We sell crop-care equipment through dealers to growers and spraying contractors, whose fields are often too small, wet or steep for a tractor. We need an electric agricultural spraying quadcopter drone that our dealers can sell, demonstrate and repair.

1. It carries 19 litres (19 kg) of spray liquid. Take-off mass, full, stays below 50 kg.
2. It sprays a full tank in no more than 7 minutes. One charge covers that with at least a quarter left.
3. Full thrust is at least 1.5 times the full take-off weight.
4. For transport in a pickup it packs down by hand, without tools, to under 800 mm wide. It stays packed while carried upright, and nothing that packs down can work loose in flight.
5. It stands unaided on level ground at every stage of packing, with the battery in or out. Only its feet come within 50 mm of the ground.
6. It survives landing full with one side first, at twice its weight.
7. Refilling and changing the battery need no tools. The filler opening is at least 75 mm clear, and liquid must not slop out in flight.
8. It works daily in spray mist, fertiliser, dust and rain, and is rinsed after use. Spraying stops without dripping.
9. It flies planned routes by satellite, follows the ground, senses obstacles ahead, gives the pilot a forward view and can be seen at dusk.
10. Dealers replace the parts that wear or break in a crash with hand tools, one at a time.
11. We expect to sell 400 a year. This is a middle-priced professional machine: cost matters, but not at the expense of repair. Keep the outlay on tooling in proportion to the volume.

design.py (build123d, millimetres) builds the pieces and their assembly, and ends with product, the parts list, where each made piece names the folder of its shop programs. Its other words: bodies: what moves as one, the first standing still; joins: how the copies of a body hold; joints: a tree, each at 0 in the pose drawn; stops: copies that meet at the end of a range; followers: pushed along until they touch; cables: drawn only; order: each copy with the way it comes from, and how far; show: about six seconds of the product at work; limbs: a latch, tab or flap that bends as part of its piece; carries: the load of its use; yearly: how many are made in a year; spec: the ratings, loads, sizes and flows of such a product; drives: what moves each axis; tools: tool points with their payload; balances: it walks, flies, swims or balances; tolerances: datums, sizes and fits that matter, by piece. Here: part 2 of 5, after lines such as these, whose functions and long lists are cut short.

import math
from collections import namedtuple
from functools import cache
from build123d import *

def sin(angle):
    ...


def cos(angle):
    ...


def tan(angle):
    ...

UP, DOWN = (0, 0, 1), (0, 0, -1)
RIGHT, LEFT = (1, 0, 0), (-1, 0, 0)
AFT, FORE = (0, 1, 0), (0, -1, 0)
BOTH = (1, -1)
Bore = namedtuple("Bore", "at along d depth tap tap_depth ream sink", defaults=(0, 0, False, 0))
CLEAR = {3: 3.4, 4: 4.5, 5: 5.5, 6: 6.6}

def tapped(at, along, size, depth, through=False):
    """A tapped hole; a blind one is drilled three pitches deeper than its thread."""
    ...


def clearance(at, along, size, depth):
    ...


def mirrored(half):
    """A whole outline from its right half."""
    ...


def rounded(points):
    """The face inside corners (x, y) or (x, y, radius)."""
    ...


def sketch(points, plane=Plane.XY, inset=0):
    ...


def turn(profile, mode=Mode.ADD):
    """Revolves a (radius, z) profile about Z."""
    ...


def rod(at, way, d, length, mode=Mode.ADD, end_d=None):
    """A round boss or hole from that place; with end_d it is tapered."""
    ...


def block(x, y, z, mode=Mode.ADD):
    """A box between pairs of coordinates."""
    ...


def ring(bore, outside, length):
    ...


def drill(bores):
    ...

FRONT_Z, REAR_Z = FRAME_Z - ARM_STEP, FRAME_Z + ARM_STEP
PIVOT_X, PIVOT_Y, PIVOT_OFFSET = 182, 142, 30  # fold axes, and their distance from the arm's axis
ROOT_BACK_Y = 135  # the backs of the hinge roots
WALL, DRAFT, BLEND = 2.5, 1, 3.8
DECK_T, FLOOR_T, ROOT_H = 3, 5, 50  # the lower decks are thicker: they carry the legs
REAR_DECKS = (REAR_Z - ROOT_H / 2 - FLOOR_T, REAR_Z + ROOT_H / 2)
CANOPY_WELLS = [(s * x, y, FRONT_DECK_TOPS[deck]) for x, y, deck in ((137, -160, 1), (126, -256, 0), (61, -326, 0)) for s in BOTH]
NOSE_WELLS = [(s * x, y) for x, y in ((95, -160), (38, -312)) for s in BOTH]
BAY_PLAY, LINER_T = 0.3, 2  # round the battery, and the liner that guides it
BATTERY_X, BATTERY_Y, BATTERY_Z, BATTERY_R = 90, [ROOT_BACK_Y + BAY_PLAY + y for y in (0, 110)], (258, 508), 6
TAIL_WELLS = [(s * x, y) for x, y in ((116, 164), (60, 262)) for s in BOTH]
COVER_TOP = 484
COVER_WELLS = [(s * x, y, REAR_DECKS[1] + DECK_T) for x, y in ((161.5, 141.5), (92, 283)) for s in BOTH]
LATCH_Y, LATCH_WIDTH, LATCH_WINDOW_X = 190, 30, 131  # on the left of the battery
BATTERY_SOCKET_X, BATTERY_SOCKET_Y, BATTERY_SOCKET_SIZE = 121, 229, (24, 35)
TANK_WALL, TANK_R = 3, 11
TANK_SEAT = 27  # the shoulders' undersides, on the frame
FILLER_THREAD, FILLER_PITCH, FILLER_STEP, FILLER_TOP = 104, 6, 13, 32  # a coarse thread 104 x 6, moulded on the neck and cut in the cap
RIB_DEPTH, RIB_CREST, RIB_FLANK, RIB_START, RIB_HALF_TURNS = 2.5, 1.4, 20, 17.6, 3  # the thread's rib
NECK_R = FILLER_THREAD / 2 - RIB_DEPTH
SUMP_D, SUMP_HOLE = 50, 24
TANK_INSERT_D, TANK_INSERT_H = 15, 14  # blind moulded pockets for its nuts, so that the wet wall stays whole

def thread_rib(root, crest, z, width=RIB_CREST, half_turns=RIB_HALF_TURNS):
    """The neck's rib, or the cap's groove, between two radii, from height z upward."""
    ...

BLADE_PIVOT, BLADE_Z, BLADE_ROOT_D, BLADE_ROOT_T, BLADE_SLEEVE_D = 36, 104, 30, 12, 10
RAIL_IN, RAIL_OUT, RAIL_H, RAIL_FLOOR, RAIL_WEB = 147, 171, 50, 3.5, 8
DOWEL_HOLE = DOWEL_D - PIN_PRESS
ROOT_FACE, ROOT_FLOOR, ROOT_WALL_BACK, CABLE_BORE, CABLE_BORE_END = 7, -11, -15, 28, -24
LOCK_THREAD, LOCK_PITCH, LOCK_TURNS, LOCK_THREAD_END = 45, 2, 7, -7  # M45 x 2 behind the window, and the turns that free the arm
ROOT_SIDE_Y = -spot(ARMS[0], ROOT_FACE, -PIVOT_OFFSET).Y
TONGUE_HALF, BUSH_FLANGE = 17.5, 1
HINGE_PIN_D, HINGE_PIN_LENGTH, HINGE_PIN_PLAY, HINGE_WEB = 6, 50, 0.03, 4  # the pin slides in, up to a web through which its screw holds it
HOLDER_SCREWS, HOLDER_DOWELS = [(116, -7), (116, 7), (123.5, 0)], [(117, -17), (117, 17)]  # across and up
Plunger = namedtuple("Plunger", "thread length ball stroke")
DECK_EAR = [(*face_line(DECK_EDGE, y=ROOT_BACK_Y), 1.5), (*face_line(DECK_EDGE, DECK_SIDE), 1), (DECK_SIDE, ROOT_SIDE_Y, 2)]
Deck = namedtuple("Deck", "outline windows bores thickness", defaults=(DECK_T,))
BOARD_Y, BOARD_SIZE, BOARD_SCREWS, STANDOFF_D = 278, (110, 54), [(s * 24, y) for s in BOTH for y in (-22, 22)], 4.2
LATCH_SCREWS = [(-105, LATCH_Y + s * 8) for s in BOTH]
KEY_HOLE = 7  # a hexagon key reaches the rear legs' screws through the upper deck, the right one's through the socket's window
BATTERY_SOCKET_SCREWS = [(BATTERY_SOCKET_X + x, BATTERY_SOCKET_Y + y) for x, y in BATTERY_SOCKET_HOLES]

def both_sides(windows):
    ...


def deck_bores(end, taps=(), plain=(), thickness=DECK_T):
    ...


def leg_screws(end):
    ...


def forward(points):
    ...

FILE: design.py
LINER_X, LINER_BACK, LINER_R = BATTERY_X + BAY_PLAY, BATTERY_Y[1] + BAY_PLAY, BATTERY_R
DECK_BAY = [tuple(v + LINER_T + 0.1 for v in (LINER_X, LINER_BACK, LINER_R)), (LINER_X + LINER_T + 0.1, ROOT_BACK_Y + 0.5, 2), (105, ROOT_BACK_Y + 0.5),
    (105.5, ROOT_BACK_Y)]
DECKS = {
    "front lower": Deck(
        mirrored(forward([*DECK_EAR, (134, ROOT_SIDE_Y, 2), (134, 258, 8), (66, 333, 8)])),
        both_sides([forward([(10, 152, 6), (80, 152, 6), (80, 172, 4), (100, 180, 4), (100, 190, 4), (88, 232, 6), (10, 232, 6)]),
            forward([(62, 244, 6), (112, 238, 6), (112, 262, 6), (62, 312, 4)])]) + [forward([(-24, 286, 5), (24, 286, 5), (24, 322, 5), (-24, 322, 5)])],
        deck_bores(-1, [*((x, y, 3) for x, y, _ in CANOPY_WELLS[2:]), *((x, y, 3) for x, y in NOSE_WELLS)], [(p.X, p.Y, 5) for p in leg_screws(-1)], FLOOR_T), FLOOR_T),
    "front upper": Deck(
        mirrored(forward([*DECK_EAR, (106, ROOT_SIDE_Y + 2, 8), (92, 222, 10), (40, 262, 10)])),
        [forward([(-34, 143, 4), (34, 143, 4), (34, 157, 4), (-34, 157, 4)]), *both_sides([forward([(36, 214, 4), (80, 214, 3), (36, 248, 3)])])],
        deck_bores(-1, [(x, y, 3) for x, y, _ in CANOPY_WELLS[:2]])),
    "rear lower": Deck(
        mirrored([*DECK_BAY, *DECK_EAR, (133, ROOT_SIDE_Y, 2), (133, 256, 8), (116, 273, 8)]), [],
        deck_bores(1, [(x, y, 3) for x, y in TAIL_WELLS], [(p.X, p.Y, 5) for p in leg_screws(1)], FLOOR_T), FLOOR_T),
    "rear upper": Deck(
        mirrored([*DECK_BAY, *DECK_EAR, (136, ROOT_SIDE_Y, 2), (136, 258, 8), (86, 308, 8)]),
        [[(BATTERY_SOCKET_X + s * 9, BATTERY_SOCKET_Y + t * 16, 4) for s, t in ((1, 1), (-1, 1), (-1, -1), (1, -1))]],
        deck_bores(1, [*((x, y, 3) for x, y, _ in COVER_WELLS[2:]), *((x, y, 3) for x, y in LATCH_SCREWS + BATTERY_SOCKET_SCREWS)],
                   [(x, y, 3) for x, y, _ in COVER_WELLS[:2]])
        + [Bore((x, BOARD_Y + y, DECK_T), DOWN, STANDOFF_D, DECK_T) for x, y in BOARD_SCREWS]
        + [Bore((p.X, p.Y, DECK_T), DOWN, KEY_HOLE, DECK_T) for p in leg_screws(1) if p.X < 0]),
}


def make_deck(name):
    with BuildPart() as deck:
        with BuildSketch():
            add(rounded(DECKS[name].outline))
            for window in DECKS[name].windows:
                add(rounded(window), mode=Mode.SUBTRACT)
        extrude(amount=DECKS[name].thickness)
        drill(DECKS[name].bores)
    return deck.part


# The battery holder: a back with two wings, two slotted cheeks and a shelf.
HOLDER_T, HOLDER_R, HOLDER_REACH, BAY_X = 3, 3, 202, BATTERY_X + 0.6
HOLDER_FRONT = ROOT_BACK_Y - HOLDER_T
HOLDER_CHEEK, HOLDER_WING, HOLDER_WING_X, HOLDER_SHELF_X = (262, 381), (392, 441), 129.3, 84
HOLDER_SLOTS = [(y, z, length, width) for y, width in ((147, 6), (167, 10), (191, 10)) for z, length in ((295, 50), (350, 46))]
HOLDER_WINDOWS = [[(s * x, z, 8) for x, z in ((10, 280), (70, 280), (70, 376), (10, 376))] for s in BOTH]
HOLDER_BORES = [*(clearance((s * x, HOLDER_FRONT, REAR_Z + z), AFT, 5, HOLDER_T) for s in BOTH for x, z in HOLDER_SCREWS),
    *(Bore((s * x, HOLDER_FRONT, REAR_Z + z), AFT, DOWEL_HOLE, HOLDER_T, ream=True) for s in BOTH for x, z in HOLDER_DOWELS)]
HOLDER_BACK = mirrored([(HOLDER_SHELF_X, BATTERY_Z[0] + HOLDER_R), (HOLDER_SHELF_X, HOLDER_CHEEK[0]), (BAY_X - HOLDER_R, HOLDER_CHEEK[0]),
    (BAY_X - HOLDER_R, HOLDER_CHEEK[1]),
                        (BAY_X - 5, HOLDER_CHEEK[1]), (BAY_X - 5, HOLDER_WING[0], 3), (HOLDER_WING_X, HOLDER_WING[0], 3), (HOLDER_WING_X, HOLDER_WING[1], 3)])


def make_battery_holder():
    t, r, back, shelf = HOLDER_T, HOLDER_R, ROOT_BACK_Y, BATTERY_Z[0]
    with BuildPart() as holder:
        with BuildSketch(Plane.XZ.offset(-back)):
            add(rounded(HOLDER_BACK))
            for window in HOLDER_WINDOWS:
                add(rounded(window), mode=Mode.SUBTRACT)
        extrude(amount=t)
        for s in BOTH:
            cheek = [(BAY_X - r, back - t), (BAY_X + t, back - t, r + t), (BAY_X + t, HOLDER_REACH), (BAY_X, HOLDER_REACH), (BAY_X, back, r), (BAY_X - r, back)]
            extrude(sketch([(s * p[0], *p[1:]) for p in cheek], Plane.XY.offset(HOLDER_CHEEK[0])), HOLDER_CHEEK[1] - HOLDER_CHEEK[0])
        lip = [(back - t, shelf + r), (back - t, shelf - t, r + t), (HOLDER_REACH, shelf - t), (HOLDER_REACH, shelf), (back, shelf, r), (back, shelf + r)]
        extrude(sketch(lip, Plane.YZ), HOLDER_SHELF_X, both=True)
        with BuildSketch(Plane.YZ):
            for y, z, length, width in HOLDER_SLOTS:
                with Locations((y, z)):
                    SlotOverall(length, width, rotation=90)
        extrude(amount=100, both=True, mode=Mode.SUBTRACT)
        drill(HOLDER_BORES)
    return holder.part


# The rear tie is the cross member that the battery's bay takes from the decks: it is dowelled to both rear roots, through the holder's wings
TIE_T = 3
TIE = Location(Plane((0, HOLDER_FRONT, REAR_Z), x_dir=RIGHT, z_dir=FORE))
TIE_BORES = [b._replace(at=(b.at[0], b.at[2] - REAR_Z, TIE_T), along=DOWN, depth=TIE_T) for b in HOLDER_BORES]


def make_rear_tie():
    with BuildPart() as tie:
        with BuildSketch():
            RectangleRounded(2 * HOLDER_WING_X, ROOT_H, 3)
        extrude(amount=TIE_T)
        drill(TIE_BORES)
    return tie.part


LINER_Z = (HOLDER_CHEEK[1], COVER_TOP - WALL - 0.3)


def make_bay_liner():
    """It guides the battery and walls its bay off from the wiring. It stands on the holder's cheeks, in the decks and under the cover"""
    inside = [(LINER_X, ROOT_BACK_Y), (LINER_X, LINER_BACK, LINER_R)]
    outside = [(LINER_X + LINER_T, ROOT_BACK_Y), (LINER_X + LINER_T, LINER_BACK + LINER_T, LINER_R + LINER_T)]
    with BuildPart() as liner:
        extrude(sketch([*mirrored(outside), *mirrored(inside)[::-1]], Plane.XY.offset(LINER_Z[0])), LINER_Z[1] - LINER_Z[0])
    return liner.part


# The battery latch, seen from behind: a foot, a spring blade whose hook lies over a ledge on the battery, and a trough for the thumb
LATCH = Pos(0, LATCH_Y, 0) * Rot(0, 0, 180)
LATCH_SEAT, LATCH_FOOT, LATCH_LEDGE, BATTERY_HEAD_X, BATTERY_HEAD_Z = REAR_DECKS[1] + DECK_T, 3, 492, 111, 486
LATCH_BLADE, LATCH_HOOK, LATCH_TOP = (115.5, 118.3), (112, LATCH_LEDGE + 0.5), 501
LATCH_TAB, LATCH_TAB_Z, LATCH_LIP = (133, 135.5), (481, 484), 488
LATCH_FOOT_TOP = LATCH_SEAT + LATCH_FOOT
LATCH_PROFILE = [
    (99, LATCH_SEAT), (124, LATCH_SEAT), (124, LATCH_FOOT_TOP), (LATCH_BLADE[1], LATCH_FOOT_TOP, 1.5), (LATCH_BLADE[1], LATCH_TAB_Z[0], 1.5),
    (LATCH_TAB[1], LATCH_TAB_Z[0], 5), (LATCH_TAB[1], LATCH_LIP, 1.2), (LATCH_TAB[0], LATCH_LIP, 1.2), (LATCH_TAB[0], LATCH_TAB_Z[1], 2.5),
    (LATCH_BLADE[1], LATCH_TAB_Z[1], 1.5), (LATCH_BLADE[1], LATCH_TOP), (LATCH_BLADE[0], LATCH_TOP),
    (LATCH_HOOK[0], LATCH_HOOK[1] + 1.8), LATCH_HOOK, (LATCH_BLADE[0], LATCH_HOOK[1], 0.8), (LATCH_BLADE[0], LATCH_FOOT_TOP, 1.5), (99, LATCH_FOOT_TOP),
]
LATCH_BORES = [clearance((-x, LATCH_Y - y, LATCH_SEAT), UP, 3, LATCH_FOOT) for x, y in LATCH_SCREWS]


def make_battery_latch(moulded=False):
    with BuildPart() as latch:
        extrude(sketch(LATCH_PROFILE, Plane.XZ), LATCH_WIDTH / 2, taper=0.55)
        mirror(about=Plane.XZ)
        drill([] if moulded else LATCH_BORES)
    return latch.part


VOLTS, MOTOR_AMPS = 51.8, 80  # at the drives' peak
BOARD_T, BOARD_R, BOARD_STANDOFF = 3, 3, 5
BATTERY_PAD_X, BATTERY_PAD_HOLE, BATTERY_LEAD_D, AUXILIARY_SOCKETS = 14, 7.5, 10, [(-10, -21), (10, -21)]
CAPACITORS, FUSES, SURGE_DIODE, PILOT_LAMP = [(-12, 19), (12, 19)], [(x, y + 7) for x, y in AUXILIARY_SOCKETS], (0, 11), [(0, 22.5), (0, 18)]
POWER_SOCKETS, POWER_PIN_X, POWER_POLE, POWER_HIGH = [(s * 44, t * 13) for s in BOTH for t in BOTH], 36, 5.45, 11  # XT90
BOARD = Location((0, BOARD_Y, REAR_DECKS[1] - BOARD_STANDOFF), (0, 180, 0))  # its parts hang downward


def make_distribution_board():
    with BuildPart() as board:
        with BuildSketch():
            RectangleRounded(*BOARD_SIZE, BOARD_R)
        extrude(amount=BOARD_T)
        with Locations(*BOARD_SCREWS):
            Hole(1.6)
        with Locations(*((s * BATTERY_PAD_X, 0) for s in BOTH)):
            Hole(BATTERY_PAD_HOLE / 2)
        with Locations(*((math.copysign(POWER_PIN_X, x), y + s * POWER_POLE) for x, y in POWER_SOCKETS for s in BOTH)):
            Hole(1.9)
    return board.part


POTTING_RIM, POTTING_Z = 2, (-3.5, BOARD_T + 5)


def make_board_potting():
    """Clear silicone cast round the wired board: only the sockets, the capacitors' tops and the screw seats stand free"""
    with BuildPart() as potting:
        with BuildSketch(Plane.XY.offset(POTTING_Z[0])):
            RectangleRounded(*(v + 2 * POTTING_RIM for v in BOARD_SIZE), BOARD_R + POTTING_RIM)
        extrude(amount=POTTING_Z[1] - POTTING_Z[0], taper=-DRAFT)
        add(potted_board(), mode=Mode.SUBTRACT)
        for x, y in BOARD_SCREWS:
            rod((x, y, 0), DOWN, STANDOFF_D + 0.2, -POTTING_Z[0], Mode.SUBTRACT)
            rod((x, y, BOARD_T), UP, 6.5, POTTING_Z[1] - BOARD_T, Mode.SUBTRACT)
    return potting.part


def potted_board():
    """The room that the board, its parts and the battery's leads take in the potting."""
    top = Plane.XY.offset(BOARD_T)
    with BuildPart() as room:
        with BuildSketch():
            RectangleRounded(*BOARD_SIZE, BOARD_R)
        extrude(amount=BOARD_T)
        with BuildSketch(top):
            for places, size in ((FUSES, (7, 3.2)), ([SURGE_DIODE], (9, 6.5)), (PILOT_LAMP, (2, 3.6))):
                with Locations(*places):
                    Rectangle(*size)
        extrude(amount=3)
        with BuildSketch(top):
            for places, size in (([(x + math.copysign(2, x), y) for x, y in POWER_SOCKETS], (26, 21.2)), (AUXILIARY_SOCKETS, (11, 6))):
                with Locations(*places):
                    Rectangle(*size)
            with Locations(*CAPACITORS, *((s * BATTERY_PAD_X, 0) for s in BOTH)):
                Circle(BATTERY_LEAD_D / 2 + 0.1)
        extrude(amount=POTTING_Z[1] - BOARD_T)
    return room.part


# ---------------------------------------------------------------- filler and outlet

CAP_PLAY, CAP_GROOVE, CAP_GROOVE_RISE = 0.6, 2, 0.45  # round the neck's thread; the groove's floor; its lower flank bears under the neck's rib
CAP_BORE, CAP_GROOVE_R, CAP_LEAD_IN = NECK_R + CAP_PLAY, FILLER_THREAD / 2 + CAP_PLAY, 1.8  # the lead-in clears the neck's shoulder
FILLER_SEAL = (84, 2 * CAP_BORE + 0.4, 2)  # bore, outside and thickness
CAP_D, CAP_LOW, CAP_ROOF, CAP_GRIPS = 113, FILLER_STEP + 1, FILLER_TOP + 1.6, 8
CAP_KNOBS, CAP_VENT_ROOF, CAP_GRIP_RIBS = [(32, -30), (-32, 30), (32, 30), (-32, -30)], CAP_ROOF + 5.5, 6.5
CAP_VENTS = CAP_KNOBS[:2]
CAP_RELIEF, CAP_RELIEF_R = (26, CAP_ROOF - FILLER_SEAL[2]), CAP_GROOVE_R + 0.1  # the thread runs out at a chamfer, below the seal's seat
TETHER_RING, TETHER_EYE_X, TETHER_EYE_T, TETHER_D = (FILLER_THREAD / 2 - 0.3, 55), -60, 3, 3


def make_filler_ring():
    """The tether's ring, stretched over the neck."""
    (inner, outer), lean = TETHER_RING, FILLER_STEP * tan(DRAFT)
    with BuildPart() as ring:
        turn([(inner + lean, 0), (outer, 0), (outer - lean, FILLER_STEP), (inner, FILLER_STEP)])
        extrude(sketch([(1 - outer, 4.5), (TETHER_EYE_X - 4.5, 4.5, 4), (TETHER_EYE_X - 4.5, -4.5, 4), (1 - outer, -4.5)]), TETHER_EYE_T)
        rod((TETHER_EYE_X, 0, 0), UP, TETHER_D + 0.5, TETHER_EYE_T, Mode.SUBTRACT)
    return ring.part


def make_filler_seal():
    return ring(*FILLER_SEAL)


def make_filler_cap(moulded=False):
    r, top = CAP_D / 2, CAP_ROOF + 3
    with BuildPart() as cap:
        turn([(0, CAP_LOW), (r - 1.5, CAP_LOW), (r - 1.9, top, 3), (0, top)])
        with BuildSketch(Plane.XY.offset(CAP_LOW)):
            with PolarLocations(r + 0.5, CAP_GRIPS):
                with GridLocations(0, CAP_GRIP_RIBS, 1, 2):
                    RectangleRounded(8, 3.4, 1.2)
        extrude(amount=top - CAP_LOW - 3, taper=DRAFT)
        for x, y in CAP_KNOBS:
            rod((x, y, top), UP, 15, 5, end_d=12)
            rod((x, y, CAP_ROOF), UP, 9, CAP_VENT_ROOF - CAP_ROOF, Mode.SUBTRACT, 8.8)
        for x, y in CAP_VENTS:
            rod((x, y, top + 5), DOWN, 2.5, 3, Mode.SUBTRACT)
        turn([(0, CAP_LOW), (CAP_RELIEF_R, CAP_LOW), (CAP_BORE + 0.2, CAP_LOW + CAP_LEAD_IN), (CAP_BORE, CAP_ROOF), (0, CAP_ROOF)], Mode.SUBTRACT)
        if not moulded:
            low = CAP_RELIEF[0] - (CAP_RELIEF_R - CAP_BORE)
            turn([(CAP_BORE, low), *((CAP_RELIEF_R, z) for z in CAP_RELIEF), (CAP_BORE, CAP_RELIEF[1])], Mode.SUBTRACT)
            add(thread_rib(CAP_BORE, CAP_GROOVE_R, RIB_START + CAP_GROOVE_RISE - FILLER_PITCH, CAP_GROOVE, RIB_HALF_TURNS + 2), mode=Mode.SUBTRACT)
    return cap.part


OUTLET = [(SUMP_HOLE / 2 - 0.6, -TANK_WALL), (SUMP_HOLE / 2 - 0.1, 0.5 - TANK_WALL), (SUMP_HOLE / 2 - 0.1, 0), (22, 0), (22, 15), (21, 16)]
OUTLET_BORE = tapped((0, 0, 16), DOWN, 12, 16 + TANK_WALL, through=True)
OUTLET_FLUTES, OUTLET_FLUTE_D, OUTLET_FLUTE_R, OUTLET_FLUTE_START = 12, 8, 24.2, 3


def make_outlet_boss():
    with BuildPart() as boss:
        turn([(0, OUTLET[0][1]), *OUTLET, (0, 16)])
        with BuildSketch(Plane.XY.offset(OUTLET_FLUTE_START)):
            with PolarLocations(OUTLET_FLUTE_R, OUTLET_FLUTES):
                Circle(OUTLET_FLUTE_D / 2)
        extrude(amount=16, mode=Mode.SUBTRACT)
        drill([OUTLET_BORE])
    return boss.part


# ---------------------------------------------------------------- arms

TUBE_D, TUBE_WALL, TUBE_START = 40, 1.5, 31
COLLAR_D, COLLAR_START, COLLAR_END = 55, ROOT_FACE + 0.5, 73
KNUCKLE_R, BUSH_D = 6.8, 8
TUBE_SEAT = TUBE_D / 2 + 0.05

# Socket and collar are drawn along Z; this turns Z onto the arm, X onto the pivot's side and Y upward.
ALONG_ARM = Location(Plane((0, 0, 0), x_dir=AFT, z_dir=RIGHT))
# The socket's spigot is bonded and pinned in the tube. Its flange lies on the floor of the root's bore, and runs on as a tongue to the ribbed knuckle.
SOCKET_R, SOCKET_END, SOCKET_PIN_AT, SPIGOT_R = 18.8, 90, 81, TUBE_D / 2 - TUBE_WALL - 0.05
FLANGE_FACE, FLANGE_STEP, FLANGE_R, WAIST_BLEND = -5, -8, (20, 20.7), 2
WAIST_R = SOCKET_R - WAIST_BLEND  # beside the knuckle the barrel is relieved
SOCKET_OUTSIDE = [(SOCKET_R, COLLAR_START), (SOCKET_R, TUBE_START), (SPIGOT_R, TUBE_START), (SPIGOT_R, SOCKET_END - 0.8), (SPIGOT_R - 0.8, SOCKET_END)]
SOCKET_INSIDE = [(CABLE_BORE / 2 + 1, SOCKET_END), (CABLE_BORE / 2, SOCKET_END - 1), (CABLE_BORE / 2, ROOT_FLOOR)]
SOCKET_FLANGE = [(FLANGE_R[0], ROOT_FLOOR), (FLANGE_R[0], FLANGE_STEP), (FLANGE_R[1], FLANGE_STEP), (FLANGE_R[1], FLANGE_FACE),
    (WAIST_R, FLANGE_FACE, WAIST_BLEND), (WAIST_R, COLLAR_START, WAIST_BLEND)]
SOCKET_BORES = [Bore((PIVOT_OFFSET, TONGUE_HALF, 0), FORE, BUSH_D, 2 * TONGUE_HALF, ream=True),
    *(Bore((0, s * SPIGOT_R, SOCKET_PIN_AT), (0, -s, 0), 4, 5, ream=True) for s in BOTH)]
KNUCKLE_IN, KNUCKLE_OUT = PIVOT_OFFSET - KNUCKLE_R, PIVOT_OFFSET + KNUCKLE_R
TONGUE = [(0, FLANGE_FACE), (0, ROOT_FLOOR), (KNUCKLE_OUT, ROOT_FLOOR, -ROOT_FLOOR), (KNUCKLE_OUT, KNUCKLE_R, KNUCKLE_R), (KNUCKLE_IN, KNUCKLE_R, KNUCKLE_R),
    (KNUCKLE_IN, FLANGE_FACE)]
KNUCKLE_RELIEF = (KNUCKLE_IN - 1.2, FLANGE_FACE + 1.9, 4.5)  # the corner is milled out, to clear the collar's nose: place and diameter
KNUCKLE_GROOVES, KNUCKLE_GROOVE = [4 * k - 14 for k in range(8)], (2, 0.8)  # between its ribs: places; width and depth
KNUCKLE_CORE = [(0, ROOT_FLOOR), (KNUCKLE_OUT - KNUCKLE_GROOVE[1], ROOT_FLOOR, 13), (KNUCKLE_OUT - KNUCKLE_GROOVE[1], 10), (0, 10)]


def make_socket():
    with BuildPart() as socket:
        with BuildSketch(Plane.XZ):
            add(rounded(TONGUE))
            with Locations(KNUCKLE_RELIEF[:2]):
                Circle(KNUCKLE_RELIEF[2] / 2, mode=Mode.SUBTRACT)
        extrude(amount=TONGUE_HALF, both=True)
        with BuildSketch(*(Plane.XZ.offset(y) for y in KNUCKLE_GROOVES)):
            add(rounded([(15, -20), (45, -20), (45, 8), (15, 8)]))
            add(rounded(KNUCKLE_CORE), mode=Mode.SUBTRACT)
        extrude(amount=KNUCKLE_GROOVE[0] / 2, both=True, mode=Mode.SUBTRACT)
        rod((0, 0, ROOT_FLOOR), UP, CABLE_BORE, FLANGE_FACE - ROOT_FLOOR, Mode.SUBTRACT)
        turn([*SOCKET_FLANGE, *SOCKET_OUTSIDE, *SOCKET_INSIDE])
        drill(SOCKET_BORES)
    return socket.part


# The collar is a gland nut, captive between the socket's flange and the tube's end: its nose screws into the root and presses the flange onto its floor.
# A ball plunger in the root clicks into the notches round its shoulder, and keeps it from working back.
COLLAR_NOSE = [(LOCK_THREAD / 2 - 1.4, FLANGE_FACE), (LOCK_THREAD / 2, FLANGE_FACE + 1.4)]
COLLAR_RELIEF = (LOCK_THREAD / 2 - 1.3, COLLAR_START - 1.5 * LOCK_PITCH)
COLLAR_OUTSIDE = [(COLLAR_D / 2 - 0.3, COLLAR_START), (COLLAR_D / 2, COLLAR_START + 0.3), (COLLAR_D / 2, COLLAR_END - 2), (COLLAR_D / 2 - 2, COLLAR_END)]
COLLAR_SLEEVE, COLLAR_LIP = SOCKET_R + 0.05, TUBE_D / 2 + 0.15  # it runs on the socket and on the tube
COLLAR_CHAMBER, COLLAR_CHAMBER_R = (TUBE_START - LOCK_TURNS * LOCK_PITCH - 0.5, 62), 23.5
COLLAR_MOUTH = [(COLLAR_SLEEVE + 0.3, FLANGE_FACE), (COLLAR_SLEEVE, FLANGE_FACE + 0.3)]
COLLAR_BORE = [(COLLAR_LIP + 0.5, COLLAR_END), (COLLAR_LIP, COLLAR_END - 0.5), (COLLAR_LIP, COLLAR_CHAMBER[0]), (COLLAR_SLEEVE, COLLAR_CHAMBER[0])]
COLLAR_RING, COLLAR_GROOVE, COLLAR_GROOVE_R = (TUBE_D, 2.5), (67.3, 70.45), 22.1  # an O-ring wipes the tube, and holds the open collar back
COLLAR_NOTCHES, COLLAR_NOTCH, COLLAR_NOTCH_R = 24, (2, 0.8), 25  # width and depth, and where they begin
COLLAR_FLUTES, FLUTE_D, FLUTE_DEPTH, FLUTE_START = 8, 20, 0.6, 18


def make_collar():
    with BuildPart() as collar:
        turn([*COLLAR_NOSE, (LOCK_THREAD / 2, COLLAR_RELIEF[1]), COLLAR_RELIEF, (COLLAR_RELIEF[0], COLLAR_START), *COLLAR_OUTSIDE, *COLLAR_BORE,
            *COLLAR_MOUTH[::-1]])
        for (start, end), r in ((COLLAR_CHAMBER, COLLAR_CHAMBER_R), (COLLAR_GROOVE, COLLAR_GROOVE_R)):
            rod((0, 0, start), UP, 2 * r, end - start, Mode.SUBTRACT)
        with BuildSketch(Plane.XY.offset(COLLAR_START)):
            with PolarLocations(COLLAR_NOTCH_R + 2, COLLAR_NOTCHES):
                SlotCenterToCenter(4, COLLAR_NOTCH[0])
        extrude(amount=COLLAR_NOTCH[1], mode=Mode.SUBTRACT)
        with BuildSketch(Plane.XY.offset(FLUTE_START)):
            with PolarLocations((COLLAR_D + FLUTE_D) / 2 - FLUTE_DEPTH, COLLAR_FLUTES):
                Circle(FLUTE_D / 2)
        extrude(amount=COLLAR_END - FLUTE_START, mode=Mode.SUBTRACT)
    return collar.part


BUSH = [(BUSH_D / 2 - 0.3, -9.5), (BUSH_D / 2 + 0.015, -8.5), (BUSH_D / 2 + 0.015, 0), (6, 0), (6, BUSH_FLANGE)]
BUSH_BORE = HINGE_PIN_D + 0.08  # it closes in as it is pressed home


def make_bush():
    with BuildPart() as bush:
        turn([(BUSH_BORE / 2, BUSH[0][1]), *BUSH, (BUSH_BORE / 2, BUSH_FLANGE)])
    return bush.part


def make_hinge_pin():
    """Its tapped end stands against the root's web."""
    r, end = HINGE_PIN_D / 2, HINGE_PIN_LENGTH
    with BuildPart() as pin:
        turn([(0, 0), (r - 0.3, 0), (r, 0.3), (r, end - 0.3), (r - 0.3, end), (0, end)])
        drill([tapped((0, 0, end), DOWN, 3, 5)])
    return pin.part


# The motor end: the origin lies where the rotor's axis meets the tube's, and X points outward.
CLAMP_ENDS, CLAMP_R, CLAMP_TOP, CLAMP_FOOT, SADDLE_HALF, LUG_HALF, SLIT = (-44, 50), 25, 25, -36, 18, 11, 2
CLAMP_SCREWS, CLAMP_SCREW_Z, CLAMP_NOTCHES, CLAMP_RIVETS = (-32, -14, 14), -29.5, (-20, 28), (-7, 11, 42)
CLAMP_NOTCH_FLOOR, CLAMP_NOTCH_WIDTH = 23.5, 6
HOUSING_SCREWS = [(x, s * 13) for x in (-34, 26) for s in BOTH]
LEAD_X, LEAD_HOLE = -12, 18  # where the leads rise out of the tube
FRONT_HANGER_X, REAR_HANGER_X, STEM_SCREWS = 14, -104, [(s * 17, t * 6) for s in BOTH for t in BOTH]
LENS_SCREWS = [(s * y, z) for y, z in ((13, 20), (6, -30)) for s in BOTH]
# A rear hanger is turned up to let the front arm fold past. It clicks in at both ends of its swing, on a sleeve that is bonded to the tube
SWIVEL_HALF, SWIVEL, SLEEVE_D, SLEEVE_DETENT_D, SWIVEL_PLUNGER = 22, 100, 44, 4, Plunger(10, 19, 6, 2)
SWIVEL_SEAT, SWIVEL_SLOT, STOP_X, STOP_SIZE, STOP_LENGTH, STOP_TIP = SLEEVE_D / 2 + 0.05, 4.3, 10.5, 4, 10, TUBE_D / 2 + 0.5

SWIVEL_SLOT_FLOOR = STOP_TIP * cos(SWIVEL / 2) - 0.41 * STOP_SIZE * sin(SWIVEL / 2)
SWIVEL_CHEEK = [(0, 16), (-33, 12, 3), (-33, -14, 3), (0, -22)]  # on the pivot's side
SWIVEL_GROOVES, SWIVEL_GROOVE = (-9.5, 9.5), (12, CLAMP_R - 1)  # they leave three ribs of it: places; width and floor
SWIVEL_LUG_HALF, SWIVEL_LUG_END, SWIVEL_LUG_FOOT = 6, 36, -45  # the stem's head lies between two lugs
SWIVEL_LUG = [(SWIVEL_HALF, -31), (SWIVEL_LUG_END, -31, 6.5), (SWIVEL_LUG_END, SWIVEL_LUG_FOOT, 6.5), (SWIVEL_HALF, SWIVEL_LUG_FOOT)]
SWIVEL_LUG_BLEND = 4.1
SWIVEL_EYES = [Bore((s * 29, SWIVEL_LUG_HALF, -38), FORE, 5, 2 * SWIVEL_LUG_HALF) for s in BOTH]


def clamp_section(seat=TUBE_SEAT):
    """The extrusion that the motor clamps are cut from."""
    with BuildSketch() as section:
        Circle(CLAMP_R)
        add(rounded(mirrored([(SADDLE_HALF, 0), (SADDLE_HALF, CLAMP_TOP, 1)])))
        add(rounded(mirrored([(LUG_HALF, 0), (LUG_HALF, CLAMP_FOOT, 1)])))
        Circle(seat, mode=Mode.SUBTRACT)
    return section.sketch


def stem_taps(hanger_x):
    return [tapped((hanger_x + x, y, CLAMP_FOOT), UP, 3, 8) for x, y in STEM_SCREWS]


MOTOR_CLAMP_BORES = [
    *(tapped((x, LUG_HALF, CLAMP_SCREW_Z), FORE, 4, LUG_HALF, through=True) for x in CLAMP_SCREWS),
    *(clearance((x, -LUG_HALF, CLAMP_SCREW_Z), AFT, 4, LUG_HALF) for x in CLAMP_SCREWS),
    *stem_taps(FRONT_HANGER_X),
    *(tapped((x, y, CLAMP_TOP), DOWN, 4, 13, through=True) for x, y in HOUSING_SCREWS),
    Bore((LEAD_X, 0, CLAMP_TOP), DOWN, LEAD_HOLE, 8),
    *(tapped((CLAMP_ENDS[1], y, z), LEFT, 3, 7) for y, z in LENS_SCREWS),
    *(Bore((x, s * CLAMP_R, 0), (0, -s, 0), 3, 5.5) for x in CLAMP_RIVETS[0::2] for s in BOTH),
    *(tapped((CLAMP_RIVETS[1], s * CLAMP_R, 0), (0, -s, 0), 3, 5.5, through=True) for s in BOTH),  # for the screws that key it to the tube
]
SWIVEL_BORES = [*stem_taps(0), *(tapped((x, 0, CLAMP_FOOT), UP, size, 15, through=True) for x, size in ((0, SWIVEL_PLUNGER.thread), (STOP_X, STOP_SIZE)))]
STOP_COUNTERBORE = Bore((STOP_X, 0, CLAMP_FOOT), UP, 7.5, -CLAMP_FOOT - STOP_TIP - STOP_LENGTH)
SLEEVE_DETENTS = [Bore((SLEEVE_D / 2 * cos(a), SLEEVE_D / 2 * sin(a), 0), (-cos(a), -sin(a), 0), SLEEVE_DETENT_D, 3) for a in (-SWIVEL / 2, SWIVEL / 2)]


def make_motor_clamp():
    with BuildPart() as clamp:
        extrude(Plane.YZ.offset(CLAMP_ENDS[0]) * clamp_section(), CLAMP_ENDS[1] - CLAMP_ENDS[0], dir=RIGHT)
        block(CLAMP_ENDS, (-SLIT / 2, SLIT / 2), (CLAMP_FOOT, 0), Mode.SUBTRACT)
        for x in CLAMP_NOTCHES:
            for s in BOTH:
                block((x - CLAMP_NOTCH_WIDTH / 2, x + CLAMP_NOTCH_WIDTH / 2), (s * CLAMP_NOTCH_FLOOR, s * 30), (-15, 15), Mode.SUBTRACT)
        drill(MOTOR_CLAMP_BORES)
    return clamp.part


def swivel_section(seat=SWIVEL_SEAT):
    """The extrusion that the hanger clamps are cut from: ring, cheek, foot, and a keel for the lugs."""
    with BuildSketch() as section:
        Circle(CLAMP_R)
        add(rounded(SWIVEL_CHEEK))
        add(rounded(mirrored([(LUG_HALF, 0), (LUG_HALF, CLAMP_FOOT, 1), (SWIVEL_LUG_HALF, CLAMP_FOOT), (SWIVEL_LUG_HALF, SWIVEL_LUG_FOOT)])))
        Circle(seat, mode=Mode.SUBTRACT)
    return section.sketch


def make_hanger_clamp():
    width, floor = SWIVEL_GROOVE
    with BuildPart() as clamp:
        extrude(Plane.YZ * swivel_section(), SWIVEL_HALF, both=True)
        block((-SWIVEL_HALF, SWIVEL_HALF), (-LUG_HALF, LUG_HALF), (CLAMP_FOOT, SWIVEL_LUG_FOOT), Mode.SUBTRACT)
        top = SWIVEL_LUG[0][1] + SWIVEL_LUG_BLEND + 1
        lug = [(SWIVEL_HALF, CLAMP_FOOT + 1), (SWIVEL_HALF - 1, top), (SWIVEL_HALF, top), (*SWIVEL_LUG[0], SWIVEL_LUG_BLEND), *SWIVEL_LUG[1:]]
        for s in BOTH:
            extrude(sketch([(s * x, *rest) for x, *rest in lug], Plane.XZ), SWIVEL_LUG_HALF, both=True)
        for x in SWIVEL_GROOVES:
            block((x - width / 2, x + width / 2), (-floor, -40), (-20, 20), Mode.SUBTRACT)
        drill([STOP_COUNTERBORE, *SWIVEL_BORES, *SWIVEL_EYES])
    return clamp.part


def make_hanger_sleeve():
    """The hanger's stop screw runs in the slot, which looks toward +X; the plunger's ball drops into the two holes."""
    with BuildPart() as sleeve:
        with BuildSketch():
            Circle(SLEEVE_D / 2)
            Circle(TUBE_SEAT, mode=Mode.SUBTRACT)
        extrude(amount=SWIVEL_HALF, both=True)
        chamfer(sleeve.edges().group_by(Axis.Z)[-1], 0.4)
        block((SWIVEL_SLOT_FLOOR, 30), (-30, 30), (STOP_X - SWIVEL_SLOT / 2, STOP_X + SWIVEL_SLOT / 2), Mode.SUBTRACT)
        drill(SLEEVE_DETENTS)
    return sleeve.part


HOUSING_PLAN = [(-80, -31, 3), (40, -31, 14), (40, 31, 14), (-80, 31, 3)]
HOUSING_POCKET = [(-76, -22.6, 6.5), (36, -22.6, 10), (36, 22.6, 10), (-76, 22.6, 6.5)]
HOUSING_Z, HOUSING_FLOOR, LID_T = (20, 41.5), 29, 4
FIN_GROOVES, FIN_GROOVE, FIN_ROOT = [23.5 + 3 * k for k in range(6)], 1.5, 30
LID_SCREWS = [(x, s * 26.4) for x in (-56, CLAMP_NOTCHES[1]) for s in BOTH]  # the outer two go in through the clamp's notches
CONTROLLER_SCREWS, CONTROLLER_SEAT = [(-50, 0), (18, 0)], HOUSING_FLOOR + 4.5
HOUSING_BORES = [
    *(tapped((x, y, HOUSING_FLOOR), DOWN, 3, HOUSING_FLOOR - CLAMP_TOP, through=True) for x, y in CONTROLLER_SCREWS),
    *(clearance((x, y, HOUSING_FLOOR), DOWN, 4, HOUSING_FLOOR - CLAMP_TOP)._replace(sink=9) for x, y in HOUSING_SCREWS),
    *(clearance((x, y, HOUSING_Z[1]), DOWN, 3, HOUSING_Z[1] - HOUSING_Z[0]) for x, y in LID_SCREWS),
    Bore((LEAD_X, 0, HOUSING_FLOOR), DOWN, LEAD_HOLE, HOUSING_FLOOR - CLAMP_TOP),
]


def make_controller_housing():
    with BuildPart() as housing:
        extrude(sketch(HOUSING_PLAN, Plane.XY.offset(HOUSING_Z[0])), HOUSING_Z[1] - HOUSING_Z[0])
        extrude(sketch(HOUSING_POCKET, Plane.XY.offset(HOUSING_FLOOR)), 20, mode=Mode.SUBTRACT)
        block((-90, 50), (-SADDLE_HALF - 0.1, SADDLE_HALF + 0.1), (0, CLAMP_TOP), Mode.SUBTRACT)
        for z in FIN_GROOVES:
            for s in BOTH:
                block((-90, 50), (s * FIN_ROOT, s * 35), (z - FIN_GROOVE / 2, z + FIN_GROOVE / 2), Mode.SUBTRACT)
        drill(HOUSING_BORES)
    return housing.part


BEARING_BORE, BEARING_D, BEARING_T = 12, 28, 8  # 6001-2RS
BASE_Z, BEARINGS_Z = HOUSING_Z[1] + LID_T, (52, 70)
WAVE_SPRING, WAVE_SPRING_FREE = (23, 27.5, 1), 1.8  # bore, outside and fitted height: it preloads both bearings, through the lower outer ring
BASE_SCREWS = [(s * 26, t * 17) for s in BOTH for t in BOTH]
PHASE_X, PHASE_PLUG, BASE_PLUG_PLAY, LID_PLUG_PLAY = -27, (21, 8.5), 0.1, 0.3  # the motor's plug meets the controller as the lid goes on
LID_HUMP = [(-78, -24, 3), (-55, -24, 3), (-55, 24, 3), (-78, 24, 3)]
LID_HUMP_TOP, LID_HOLLOW = 56, [(-75.5, -21.5, 4.2), (-57.5, -21.5, 4.2), (-57.5, 21.5, 4.2), (-75.5, 21.5, 4.2)]
LID_PILOT, LID_PILOT_TOP = (22, BEARING_D - 0.06, 0.4), BEARINGS_Z[0] - WAVE_SPRING[2]  # bore, outside and lead-in of the ring that centres the motor
LID_HOLLOW_TOP = LID_HUMP_TOP - 2
LID_BORES = [
    *(tapped((x, y, BASE_Z), DOWN, 3, LID_T, through=True) for x, y in LID_SCREWS),
    *(clearance((x, y, BASE_Z), DOWN, 4, LID_T) for x, y in BASE_SCREWS),
    Bore((0, 0, LID_PILOT_TOP), DOWN, LID_PILOT[0], LID_PILOT_TOP - HOUSING_Z[1]),  # round the shaft's nut
]


def phase_outline(z, play=0):
    with BuildSketch(Plane.XY.offset(z)) as outline:
        with Locations((PHASE_X, 0)):
            SlotOverall(*(v + 2 * play for v in PHASE_PLUG), rotation=90)
    return outline.sketch


def make_controller_lid():
    with BuildPart() as lid:
        extrude(sketch(HOUSING_PLAN, Plane.XY.offset(HOUSING_Z[1])), LID_T)
        extrude(sketch(LID_HUMP, Plane.XY.offset(BASE_Z)), LID_HUMP_TOP - BASE_Z)
        extrude(sketch(LID_HOLLOW, Plane.XY.offset(HOUSING_Z[1])), LID_HOLLOW_TOP - HOUSING_Z[1], mode=Mode.SUBTRACT)
        (_, outside, lead), top = LID_PILOT, LID_PILOT_TOP
        turn([(0, BASE_Z), (outside / 2, BASE_Z), (outside / 2, top - lead), (outside / 2 - lead, top), (0, top)])
        extrude(phase_outline(BASE_Z, LID_PLUG_PLAY), -LID_T, mode=Mode.SUBTRACT)
        drill(LID_BORES)
    return lid.part


MOTOR_D, BASE_RIM, BASE_FLOOR, TOWER_TOP = 104, 56, 52.5, 80
STATOR_Z, STATOR_SEAT = (60, 76), 17
BASE_OUTSIDE = [(40, BASE_Z), (MOTOR_D / 2, 53), (MOTOR_D / 2, BASE_RIM)]
TOWER = [(19, BASE_RIM), (19, STATOR_Z[0]), (STATOR_SEAT - 0.02, STATOR_Z[0]), (STATOR_SEAT - 0.02, TOWER_TOP - 0.5), (STATOR_SEAT - 0.52, TOWER_TOP)]
BEARING_SEAT = BEARING_D / 2 + 0.01  # G7
BASE_INSIDE = [(12.5, TOWER_TOP), (12.5, BEARINGS_Z[1] + BEARING_T), (BEARING_SEAT, BEARINGS_Z[1] + BEARING_T), (BEARING_SEAT, BASE_Z + 0.5),
    (BEARING_SEAT + 0.5, BASE_Z)]
BASE_WELL, BASE_VENTS, BASE_VENT = 49.5, 36, (42, 47, 4)  # vent slots: from, to, width
BASE_BORES = [tapped((x, y, BASE_FLOOR), DOWN, 4, BASE_FLOOR - BASE_Z, through=True) for x, y in BASE_SCREWS]


def make_motor_base():
    with BuildPart() as base:
        turn([*BASE_OUTSIDE, (BASE_WELL, BASE_RIM), (BASE_WELL, BASE_FLOOR), (TOWER[0][0], BASE_FLOOR), *TOWER[1:], *BASE_INSIDE])
        with BuildSketch(Plane.XY.offset(BASE_Z)):
            with PolarLocations((BASE_VENT[0] + BASE_VENT[1]) / 2, BASE_VENTS):
                SlotCenterToCenter(BASE_VENT[1] - BASE_VENT[0], BASE_VENT[2])
        extrude(amount=BASE_FLOOR - BASE_Z, mode=Mode.SUBTRACT)
        extrude(phase_outline(BASE_Z, BASE_PLUG_PLAY), BASE_FLOOR - BASE_Z, mode=Mode.SUBTRACT)
        drill(BASE_BORES)
    return base.part


BELL_Z, BELL_ROOF, BELL_BOSS, BELL_PILOT, MAGNET_SEAT, MAGNET_TOP = (57, 87), 82, 92, 22, 50.5, 78
BELL_OUTSIDE = [(MOTOR_D / 2, BELL_Z[0]), (MOTOR_D / 2, BELL_Z[1] - 0.5), (MOTOR_D / 2 - 0.5, BELL_Z[1]), (BELL_PILOT / 2 - 0.02, BELL_Z[1]),
    (BELL_PILOT / 2 - 0.02, BELL_BOSS - 0.5), (BELL_PILOT / 2 - 0.52, BELL_BOSS)]
BELL_INSIDE = [(BEARING_BORE / 2, BELL_ROOF), (49, BELL_ROOF), (49, MAGNET_TOP), (MAGNET_SEAT, MAGNET_TOP), (MAGNET_SEAT, BELL_Z[0] + 0.4),
    (MAGNET_SEAT + 0.4, BELL_Z[0])]
BELL_GROOVES, BELL_GROOVE = (80, 83), (1.5, 1)  # their lower edges; width and depth
BELL_VENTS, BELL_VENT_R, BELL_VENT_D = 12, 39.5, 16
HUB_SCREWS = [(s * 11, t * 23) for s in BOTH for t in BOTH]
BELL_BORES = [
    *(tapped((x, y, BELL_Z[1]), DOWN, 4, BELL_Z[1] - BELL_ROOF, through=True) for x, y in HUB_SCREWS),
    *(Bore((BELL_VENT_R * cos(a), BELL_VENT_R * sin(a), BELL_Z[1]), DOWN, BELL_VENT_D, BELL_Z[1] - BELL_ROOF) for a in range(0, 360, 360 // BELL_VENTS)),
]


def make_bell():
    with BuildPart() as bell:
        turn([*BELL_OUTSIDE, (BEARING_BORE / 2, BELL_BOSS), *BELL_INSIDE])
        for z in BELL_GROOVES:
            r = MOTOR_D / 2 - BELL_GROOVE[1]
            turn([(r, z), (r + 2, z), (r + 2, z + BELL_GROOVE[0]), (r, z + BELL_GROOVE[0])], Mode.SUBTRACT)
        drill(BELL_BORES)
    return bell.part


SHAFT_END, SHAFT_RELIEF, POST_D, POST_TOP, SHAFT_HEAD = 39, 51, 6, 115.5, BELL_BOSS + 2.5  # M10 x 1 for the nut
SHAFT = [(4.3, SHAFT_END), (5, SHAFT_END + 0.7), (5, SHAFT_RELIEF), (4.3, SHAFT_RELIEF), (4.3, SHAFT_RELIEF + 1.6), (5.6, SHAFT_RELIEF + 1.6),
    (6, SHAFT_RELIEF + 2.4), (6, BELL_ROOF - 1), (6.015, BELL_ROOF), (6.015, BELL_BOSS), (9, BELL_BOSS)]
POST = [(9, SHAFT_HEAD), (POST_D / 2 - 0.03, SHAFT_HEAD), (POST_D / 2 - 0.03, POST_TOP - 0.5), (POST_D / 2 - 0.53, POST_TOP)]


def make_shaft():
    with BuildPart() as shaft:
        turn([(0, SHAFT_END), *SHAFT, *POST, (0, POST_TOP)])
    return shaft.part


BEARING_GAP = BEARINGS_Z[1] - BEARINGS_Z[0] - BEARING_T
BLADE_WASHERS_Z = (BLADE_Z - BLADE_ROOT_T / 2 - 1, BLADE_Z + BLADE_ROOT_T / 2)
HUB_Z = (BLADE_WASHERS_Z[0] - 0.2, BLADE_WASHERS_Z[1] + 1)  # the hub's top and the cap's underside
BLADE_RING, BLADE_RING_FLOOR = (14, 2), BLADE_WASHERS_Z[0] - 1.6  # an O-ring under the lower washer takes up the end play and sets the friction
SPACERS = {  # bore, outside, length
    "inner": (12.1, 16, BEARING_GAP), "bell": (12.1, 16, BELL_ROOF - BEARINGS_Z[1] - BEARING_T),
    "blade": (6.2, BLADE_SLEEVE_D - 0.08, HUB_Z[1] - BLADE_RING_FLOOR), "hub": (POST_D + 0.1, 10, HUB_Z[1] - SHAFT_HEAD),
}


def make_spacer(name):
    return ring(*SPACERS[name])


HUB_DISC, HUB_CAP_T, HUB_BOSS_TOP, HUB_BOLT_SEAT = (80, 91), 5, 119.5, 114
HUB_BOSS_D, HUB_BOSS_CHAMFER, HUB_VENT_R, HUB_VENT_D = 27, 3, 31, 11
HUB_COUNTERBORES = [Bore((s * BLADE_PIVOT, 0, HUB_BOSS_TOP), DOWN, 11, HUB_BOSS_TOP - HUB_BOLT_SEAT) for s in BOTH]
HUB_RING_SEATS = [Bore((s * BLADE_PIVOT, 0, HUB_Z[0]), DOWN, BLADE_RING[0] + 2 * BLADE_RING[1], HUB_Z[0] - BLADE_RING_FLOOR) for s in BOTH]
HUB_BORES = [
    *(tapped((s * BLADE_PIVOT, 0, BLADE_RING_FLOOR), DOWN, 6, BLADE_RING_FLOOR - BELL_Z[1], through=True) for s in BOTH),
    *(clearance((x, y, HUB_DISC[1]), DOWN, 4, HUB_DISC[1] - BELL_Z[1]) for x, y in HUB_SCREWS),
    Bore((0, 0, HUB_Z[0]), DOWN, BELL_PILOT, HUB_Z[0] - BELL_Z[1], ream=True),
    *(Bore((0, s * HUB_VENT_R, HUB_DISC[1]), DOWN, HUB_VENT_D, HUB_DISC[1] - BELL_Z[1]) for s in BOTH),
]
HUB_CAP_BORES = [
    *(Bore((s * BLADE_PIVOT, 0, HUB_BOSS_TOP), DOWN, 6.1, HUB_BOSS_TOP - HUB_Z[1]) for s in BOTH),
    Bore((0, 0, HUB_Z[1] + HUB_CAP_T), DOWN, POST_D, HUB_CAP_T, ream=True),
]


def make_hub():
    with BuildPart() as hub:
        with BuildSketch(Plane.XY.offset(BELL_Z[1])) as foot:
            Circle(HUB_DISC[0] / 2)
            SlotCenterToCenter(2 * BLADE_PIVOT, BLADE_ROOT_D)
            fillet([v for v in foot.vertices() if abs(abs(v.Y) - BLADE_ROOT_D / 2) < 1.5], 6.5)
        extrude(amount=HUB_DISC[1] - BELL_Z[1])
        with BuildSketch(Plane.XY.offset(HUB_DISC[1])):
            SlotCenterToCenter(2 * BLADE_PIVOT, BLADE_ROOT_D)
        extrude(amount=HUB_Z[0] - HUB_DISC[1])
        drill(HUB_RING_SEATS)
        drill(HUB_BORES)
    return hub.part


def make_hub_cap():
    with BuildPart() as cap:
        with BuildSketch(Plane.XY.offset(HUB_Z[1])):
            SlotCenterToCenter(2 * BLADE_PIVOT, BLADE_ROOT_D)
        extrude(amount=HUB_CAP_T)
        low = HUB_BOSS_TOP - HUB_BOSS_CHAMFER
        for s in BOTH:
            rod((s * BLADE_PIVOT, 0, low), DOWN, HUB_BOSS_D, low - HUB_Z[1])
            rod((s * BLADE_PIVOT, 0, low), UP, HUB_BOSS_D, HUB_BOSS_CHAMFER, end_d=HUB_BOSS_D - 2 * HUB_BOSS_CHAMFER)
        drill(HUB_COUNTERBORES)
        drill(HUB_CAP_BORES)
    return cap.part


LENS_FLANGE_T, LENS_R, LENS_H = 3, 18.5, 20
LENS_RIBS, LENS_RIB_H = [(-15, 23), (25, 23), (155, 23), (195, 23), (270, 33)], 4  # each rib's direction and reach


def make_lens():
    """It lies on the clamp's end face; Y is up."""
    with BuildPart() as lens:
        with BuildSketch():
            Circle(CLAMP_R - 1)
            add(rounded(mirrored([(LUG_HALF, 0), (LUG_HALF, CLAMP_FOOT, 3)])))
            with Locations(*LENS_SCREWS[:2]):
                Circle(4.5)
        extrude(amount=LENS_FLANGE_T)
        turn([(0, 0), (LENS_R + 2, 0), (LENS_R + 2, LENS_FLANGE_T), (LENS_R + 0.4, LENS_FLANGE_T, 1), (LENS_R, LENS_H, 12), (0, LENS_H)])
        with BuildSketch(Plane.XY.offset(LENS_FLANGE_T)):
            for angle, reach in LENS_RIBS:
                with PolarLocations((LENS_R - 1 + reach) / 2, 1, angle):
                    Rectangle(reach - LENS_R + 1, 2)
        extrude(amount=LENS_RIB_H, taper=2 * DRAFT)
        turn([(0, 0), (LENS_R - 1.5, 0), (LENS_R - 2, LENS_H - 2, 10), (0, LENS_H - 2)], Mode.SUBTRACT)
        drill([clearance((x, y, 0), UP, 3, LENS_FLANGE_T) for x, y in LENS_SCREWS])
    return lens.part


HOSE_D, BRANCH_D = 8, 6  # along the arm, and from the fork's tee to a nozzle
HOSE_DROP, HOSE_CLIPS = 30, {-1: (-406, -120), 1: (-419, -158)}  # the clips' places, from the rotor


def make_hose_clip():
    """A rubber ring, stretched over the tube, in whose eye the hose slides; Y is up."""
    with BuildPart() as clip:
        with BuildSketch() as section:
            Circle(TUBE_D / 2 + 2)
            add(rounded(mirrored([(6, 0), (6, -HOSE_DROP - 6, 5)])))
            fillet([v for v in section.vertices() if -22 < v.Y < -20], 2)
            Circle(TUBE_D / 2 - 0.5, mode=Mode.SUBTRACT)
            with Locations((0, -HOSE_DROP)):
                Circle(HOSE_D / 2 + 0.2, mode=Mode.SUBTRACT)
            with Locations((0, -HOSE_DROP - 5)):
                Rectangle(5, 6, mode=Mode.SUBTRACT)
        extrude(amount=5, both=True)
    return clip.part


# Nozzle hangers: the origin is the lower end of the stem, X runs along the arm and the fork lies at +Y.
STEM_LENGTH, STEM_FLANGE, STEM_D, STEM_WALL, STEM_DRAFT = {-1: 102, 1: 129}, (48, 3.5), 17.4, 2.3, 0.55
STEM_HEAD, REAR_FLANGE = (22.2, 45), (2 * SWIVEL_HALF - 0.6, 28)  # the thicker top: diameter and length; the rear stems' flange is oblong
FORK_SOCKET_D, FORK_SOCKET_H = 22.6, 51  # the stem is bonded and bolted in it
FORK_Y, NOZZLE_X, NOZZLE_Z, NOZZLE_STUB = 16.5, 114.5, -26, 12
FORK_TEE, FORK_TEE_SEAT, FORK_PAD = (0, 22.4, 19.7), 12.4, (7, 25)  # the middle of the push-in tee, where its foot meets the socket, and the pad there
FORK_TOP = [(14, 12, 10), (104, -5, 10), (130, -5)]
FORK_WIDTH, FORK_BOSS_D, FORK_ROOF, FORK_POCKETS, FORK_POCKET_PITCH = 12, 17, 2.6, 9, 12
FORK_POCKET, FORK_POCKET_END = [(-10.3, -3.8, 1), (10.3, -3.8, 1), (0, 2.8, 2)], NOZZLE_X - FORK_BOSS_D / 2 - 0.2
FORK_RIM = [(25, -3.5), (25.5, -9), (35, -9), (35.5, -14.5), (59, -14.5), (60, -10.5), (104, -17), (140, -17)]
STEM_BORES = [clearance((0, 13, FORK_TEE[2]), FORE, 3, 26)]
FORK_BORES = [*STEM_BORES, *(tapped((s * NOZZLE_X, FORK_Y, NOZZLE_Z), UP, NOZZLE_STUB, FORK_TOP[-1][1] - NOZZLE_Z, through=True) for s in BOTH)]


def stem_side(end, inset=0):
    """The stem's outline from its foot, over the step, to the top of its flange."""
    length, grow = STEM_LENGTH[end], tan(STEM_DRAFT)
    low, high, step = STEM_D / 2 - inset, STEM_HEAD[0] / 2 - inset, length - STEM_HEAD[1] + 0.8 * inset
    return [(low, 0), (low + step * grow, step, 1.2), (high, step + 1 + inset / 2, 1.2), (high + (length - step) * grow, length)]


def make_stem(end, moulded=False):
    (*side, (top, length)), neck = stem_side(end), STEM_LENGTH[end] - STEM_FLANGE[1]
    with BuildPart() as stem:
        with BuildSketch(Plane.XY.offset(length)):
            Circle(STEM_FLANGE[0] / 2) if end < 0 else RectangleRounded(*REAR_FLANGE, 7)
        extrude(amount=-STEM_FLANGE[1], taper=2 * DRAFT)
        turn([(0, 0), *side, (top, neck, 1.5), (top + 2, neck), (top + 2, length), (0, length)])
        turn([(0, 0), *stem_side(end, STEM_WALL), (0, length)], Mode.SUBTRACT)
        for x, y in STEM_SCREWS:
            rod((x, y, neck), UP, CLEAR[3] + 0.1, STEM_FLANGE[1], Mode.SUBTRACT, CLEAR[3])
        drill([] if moulded else STEM_BORES)
    return stem.part


def fork_room():
    """The pockets between the beam's walls and its zigzag ribs, which keep it from twisting."""
    low = FORK_RIM[-1][1] - 0.1
    with BuildPart() as room:
        for n in range(-FORK_POCKETS, FORK_POCKETS + 1):
            extrude(sketch([(n * FORK_POCKET_PITCH + x, FORK_Y + y * (-1) ** abs(n), r) for x, y, r in FORK_POCKET], Plane.XY.offset(low)), 30, taper=DRAFT)
        roof = [(x, z - FORK_ROOF, *r) for x, z, *r in FORK_TOP[:-1]]
        end = [(FORK_POCKET_END - 0.2, roof[-1][1]), (FORK_POCKET_END, low)]
        extrude(sketch(mirrored([roof[0], roof[1][:2], *end][::-1]), Plane.XZ), 40, both=True, mode=Mode.INTERSECT)
    return room.part


def make_fork(moulded=False):
    low, rim = FORK_RIM[-1][1], mirrored(FORK_RIM[::-1])
    with BuildPart() as fork:
        with BuildSketch(Plane.XY.offset(low)):
            with Locations((0, FORK_Y)):
                Rectangle(2 * NOZZLE_X, FORK_WIDTH)
        extrude(amount=30, taper=DRAFT)
        for s in BOTH:
            rod((s * NOZZLE_X, FORK_Y, low), UP, FORK_BOSS_D, 30, end_d=FORK_BOSS_D - 60 * tan(DRAFT))
        extrude(sketch([*mirrored(FORK_TOP[::-1]), *rim[::-1]], Plane.XZ), 40, both=True, mode=Mode.INTERSECT)
        for s in BOTH:
            rod((s * NOZZLE_X, FORK_Y, low), DOWN, FORK_BOSS_D, low - NOZZLE_Z, end_d=FORK_BOSS_D - 0.4)
            rod((s * NOZZLE_X, FORK_Y, NOZZLE_Z), UP, NOZZLE_STUB - 1.6, 22, Mode.SUBTRACT, NOZZLE_STUB - 2)
        add(fork_room(), mode=Mode.SUBTRACT)
        floor, r, grow = FORK_RIM[0][1], FORK_SOCKET_D / 2, tan(STEM_DRAFT)
        turn([(0, floor), (r + (FORK_SOCKET_H - floor) * grow, floor), (r, FORK_SOCKET_H), (0, FORK_SOCKET_H)])
        with BuildSketch(Plane.XY.offset(floor)):
            RectangleRounded(FORK_PAD[0], 2 * (FORK_TEE_SEAT + (FORK_TEE[2] - 4.5 - floor) * grow), 1)
        extrude(amount=FORK_PAD[1] - floor, taper=STEM_DRAFT)
        extrude(sketch(mirrored([(r - 1, 0), (r + 8, FORK_Y - 4.5)]), Plane.XY.offset(floor)), -floor - 0.5, taper=DRAFT)
        for s in BOTH:
            extrude(sketch([(s * (r - 2.6), 3), (s * (r - 0.2), 3), (s * (r - 0.2), FORK_Y - 4.5), (s * (r - 2.6), FORK_Y - 4.5)], Plane.XY.offset(floor)),
                FORK_TOP[0][1] - 1 - floor, taper=DRAFT)
        rod((0, 0, 0), UP, STEM_D + 0.1, FORK_SOCKET_H, Mode.SUBTRACT, STEM_D + 0.1 + 2 * FORK_SOCKET_H * grow)
        drill([] if moulded else FORK_BORES)
    return fork.part


# ---------------------------------------------------------------- bought parts

HEADS = {  # diameter, height and key size
    "ISO4762": {3: (5.5, 3, 2.5), 4: (7, 4, 3), 5: (8.5, 5, 4), 6: (10, 6, 5)},
    "ISO7380": {3: (5.7, 1.65, 2), 4: (7.6, 2.2, 2.5), 5: (9.5, 2.75, 3), 6: (10.5, 3.3, 4)},
    "ISO10642": {4: (8.96, 2.48, 2.5)},
}
NUTS = {3: (5.5, 2.4, 4), 4: (7, 3.2, 5), 5: (8, 4.7, 6.2), 10: (16, 8.4, 11.4)}  # across flats, hexagon and whole height


def key_socket(size, z, depth):
    with BuildSketch(Plane.XY.offset(z)) as key:
        RegularPolygon(size / 2, 6, major_radius=False)
    extrude(key.sketch, -depth, mode=Mode.SUBTRACT)


@cache
def make_screw(name):
    standard, size = name.split()
    d, length = map(int, size[1:].split("x"))
    across, high, key = HEADS[standard][d]
    r, head = d / 2, across / 2
    crown = {
        "ISO4762": [(r, 0), (head, 0), (head, 0.9 * high), (head - 0.1 * high, high), (0, high)],
        "ISO7380": [(r, 0), (head, 0), (head, 0.15 * high), (0.8 * head, 0.6 * high), (0.45 * head, high), (0, high)],
        "ISO10642": [(r, -high), (head, 0), (0, 0)],
    }[standard]
    with BuildPart() as screw:
        turn([(0, -length), (0.78 * r, -length), (r, 0.12 * d - length), *crown])
        key_socket(key, crown[-1][1], 0.55 * high)
    return screw.part


@cache
def make_nut(size):
    flats, hexagon, high = NUTS[size]
    with BuildPart() as nut:
        with BuildSketch():
            RegularPolygon(flats / 2, 6, major_radius=False)
        extrude(amount=hexagon)
        if high > hexagon:
            rod((0, 0, hexagon), UP, 0.94 * flats, high - hexagon, end_d=0.8 * flats)
        rod((0, 0, 0), UP, size, high, Mode.SUBTRACT)
    return nut.part


def make_dowel(d, length):
    with BuildPart() as dowel:
        turn([(0, 0), (0.4 * d, 0), (d / 2, 0.1 * d), (d / 2, length - 0.1 * d), (0.4 * d, length), (0, length)])
    return dowel.part


def make_o_ring(bore, cord):
    with BuildPart() as seal:
        Torus((bore + cord) / 2, cord / 2)
    return seal.part


BALL_ROW = (10, 2.4)  # radii of the pitch circle and of a ball


def make_bearing_outer():
    r = BEARING_D / 2
    with BuildPart() as outer:
        turn([(8.85, 0), (r - 0.3, 0), (r, 0.3), (r, BEARING_T - 0.3), (r - 0.3, BEARING_T), (8.85, BEARING_T)])
        with Locations((0, 0, BEARING_T / 2)):
            Torus(*BALL_ROW)
    return outer.part


def make_bearing_inner():
    with BuildPart() as inner:
        add(ring(BEARING_BORE, 17.1, BEARING_T))
        with Locations((0, 0, BEARING_T / 2)):
            Torus(BALL_ROW[0], BALL_ROW[1] + 0.04, mode=Mode.SUBTRACT)
    return inner.part


def make_tank_nut():
    """It is spun into a blind pocket of the tank's wall; its flange and the face of its brass insert stand on the rail."""
    r, foot, end = TANK_INSERT_D / 2, RAIL_H / 2 - TANK_SEAT, TANK_INSERT_H - 2
    with BuildPart() as nut:
        turn([(3, foot), (r + 2, foot), (r + 2, 0), (r, 0), (r, TANK_INSERT_H), (0, TANK_INSERT_H), (0, end), (3, end)])
    return nut.part


def ball_rise(plunger, notch):
    """How far the middle of a plunger's ball stays outside a notch or hole of that width."""
    return math.sqrt(plunger.ball ** 2 - notch ** 2) / 2


def make_plunger(plunger):
    """The threaded body of a ball plunger, with its spring inside; its nose lies at z = 0."""
    r, ball = plunger.thread / 2, plunger.ball / 2 + 0.04
    with BuildPart() as body:
        turn([(0, -plunger.length), (r, -plunger.length), (r, -0.25 * r), (0.75 * r, 0), (ball, 0), (ball, -2 * ball), (0, -2 * ball)])
        key_socket(r, r - plunger.length, r)
    return body.part
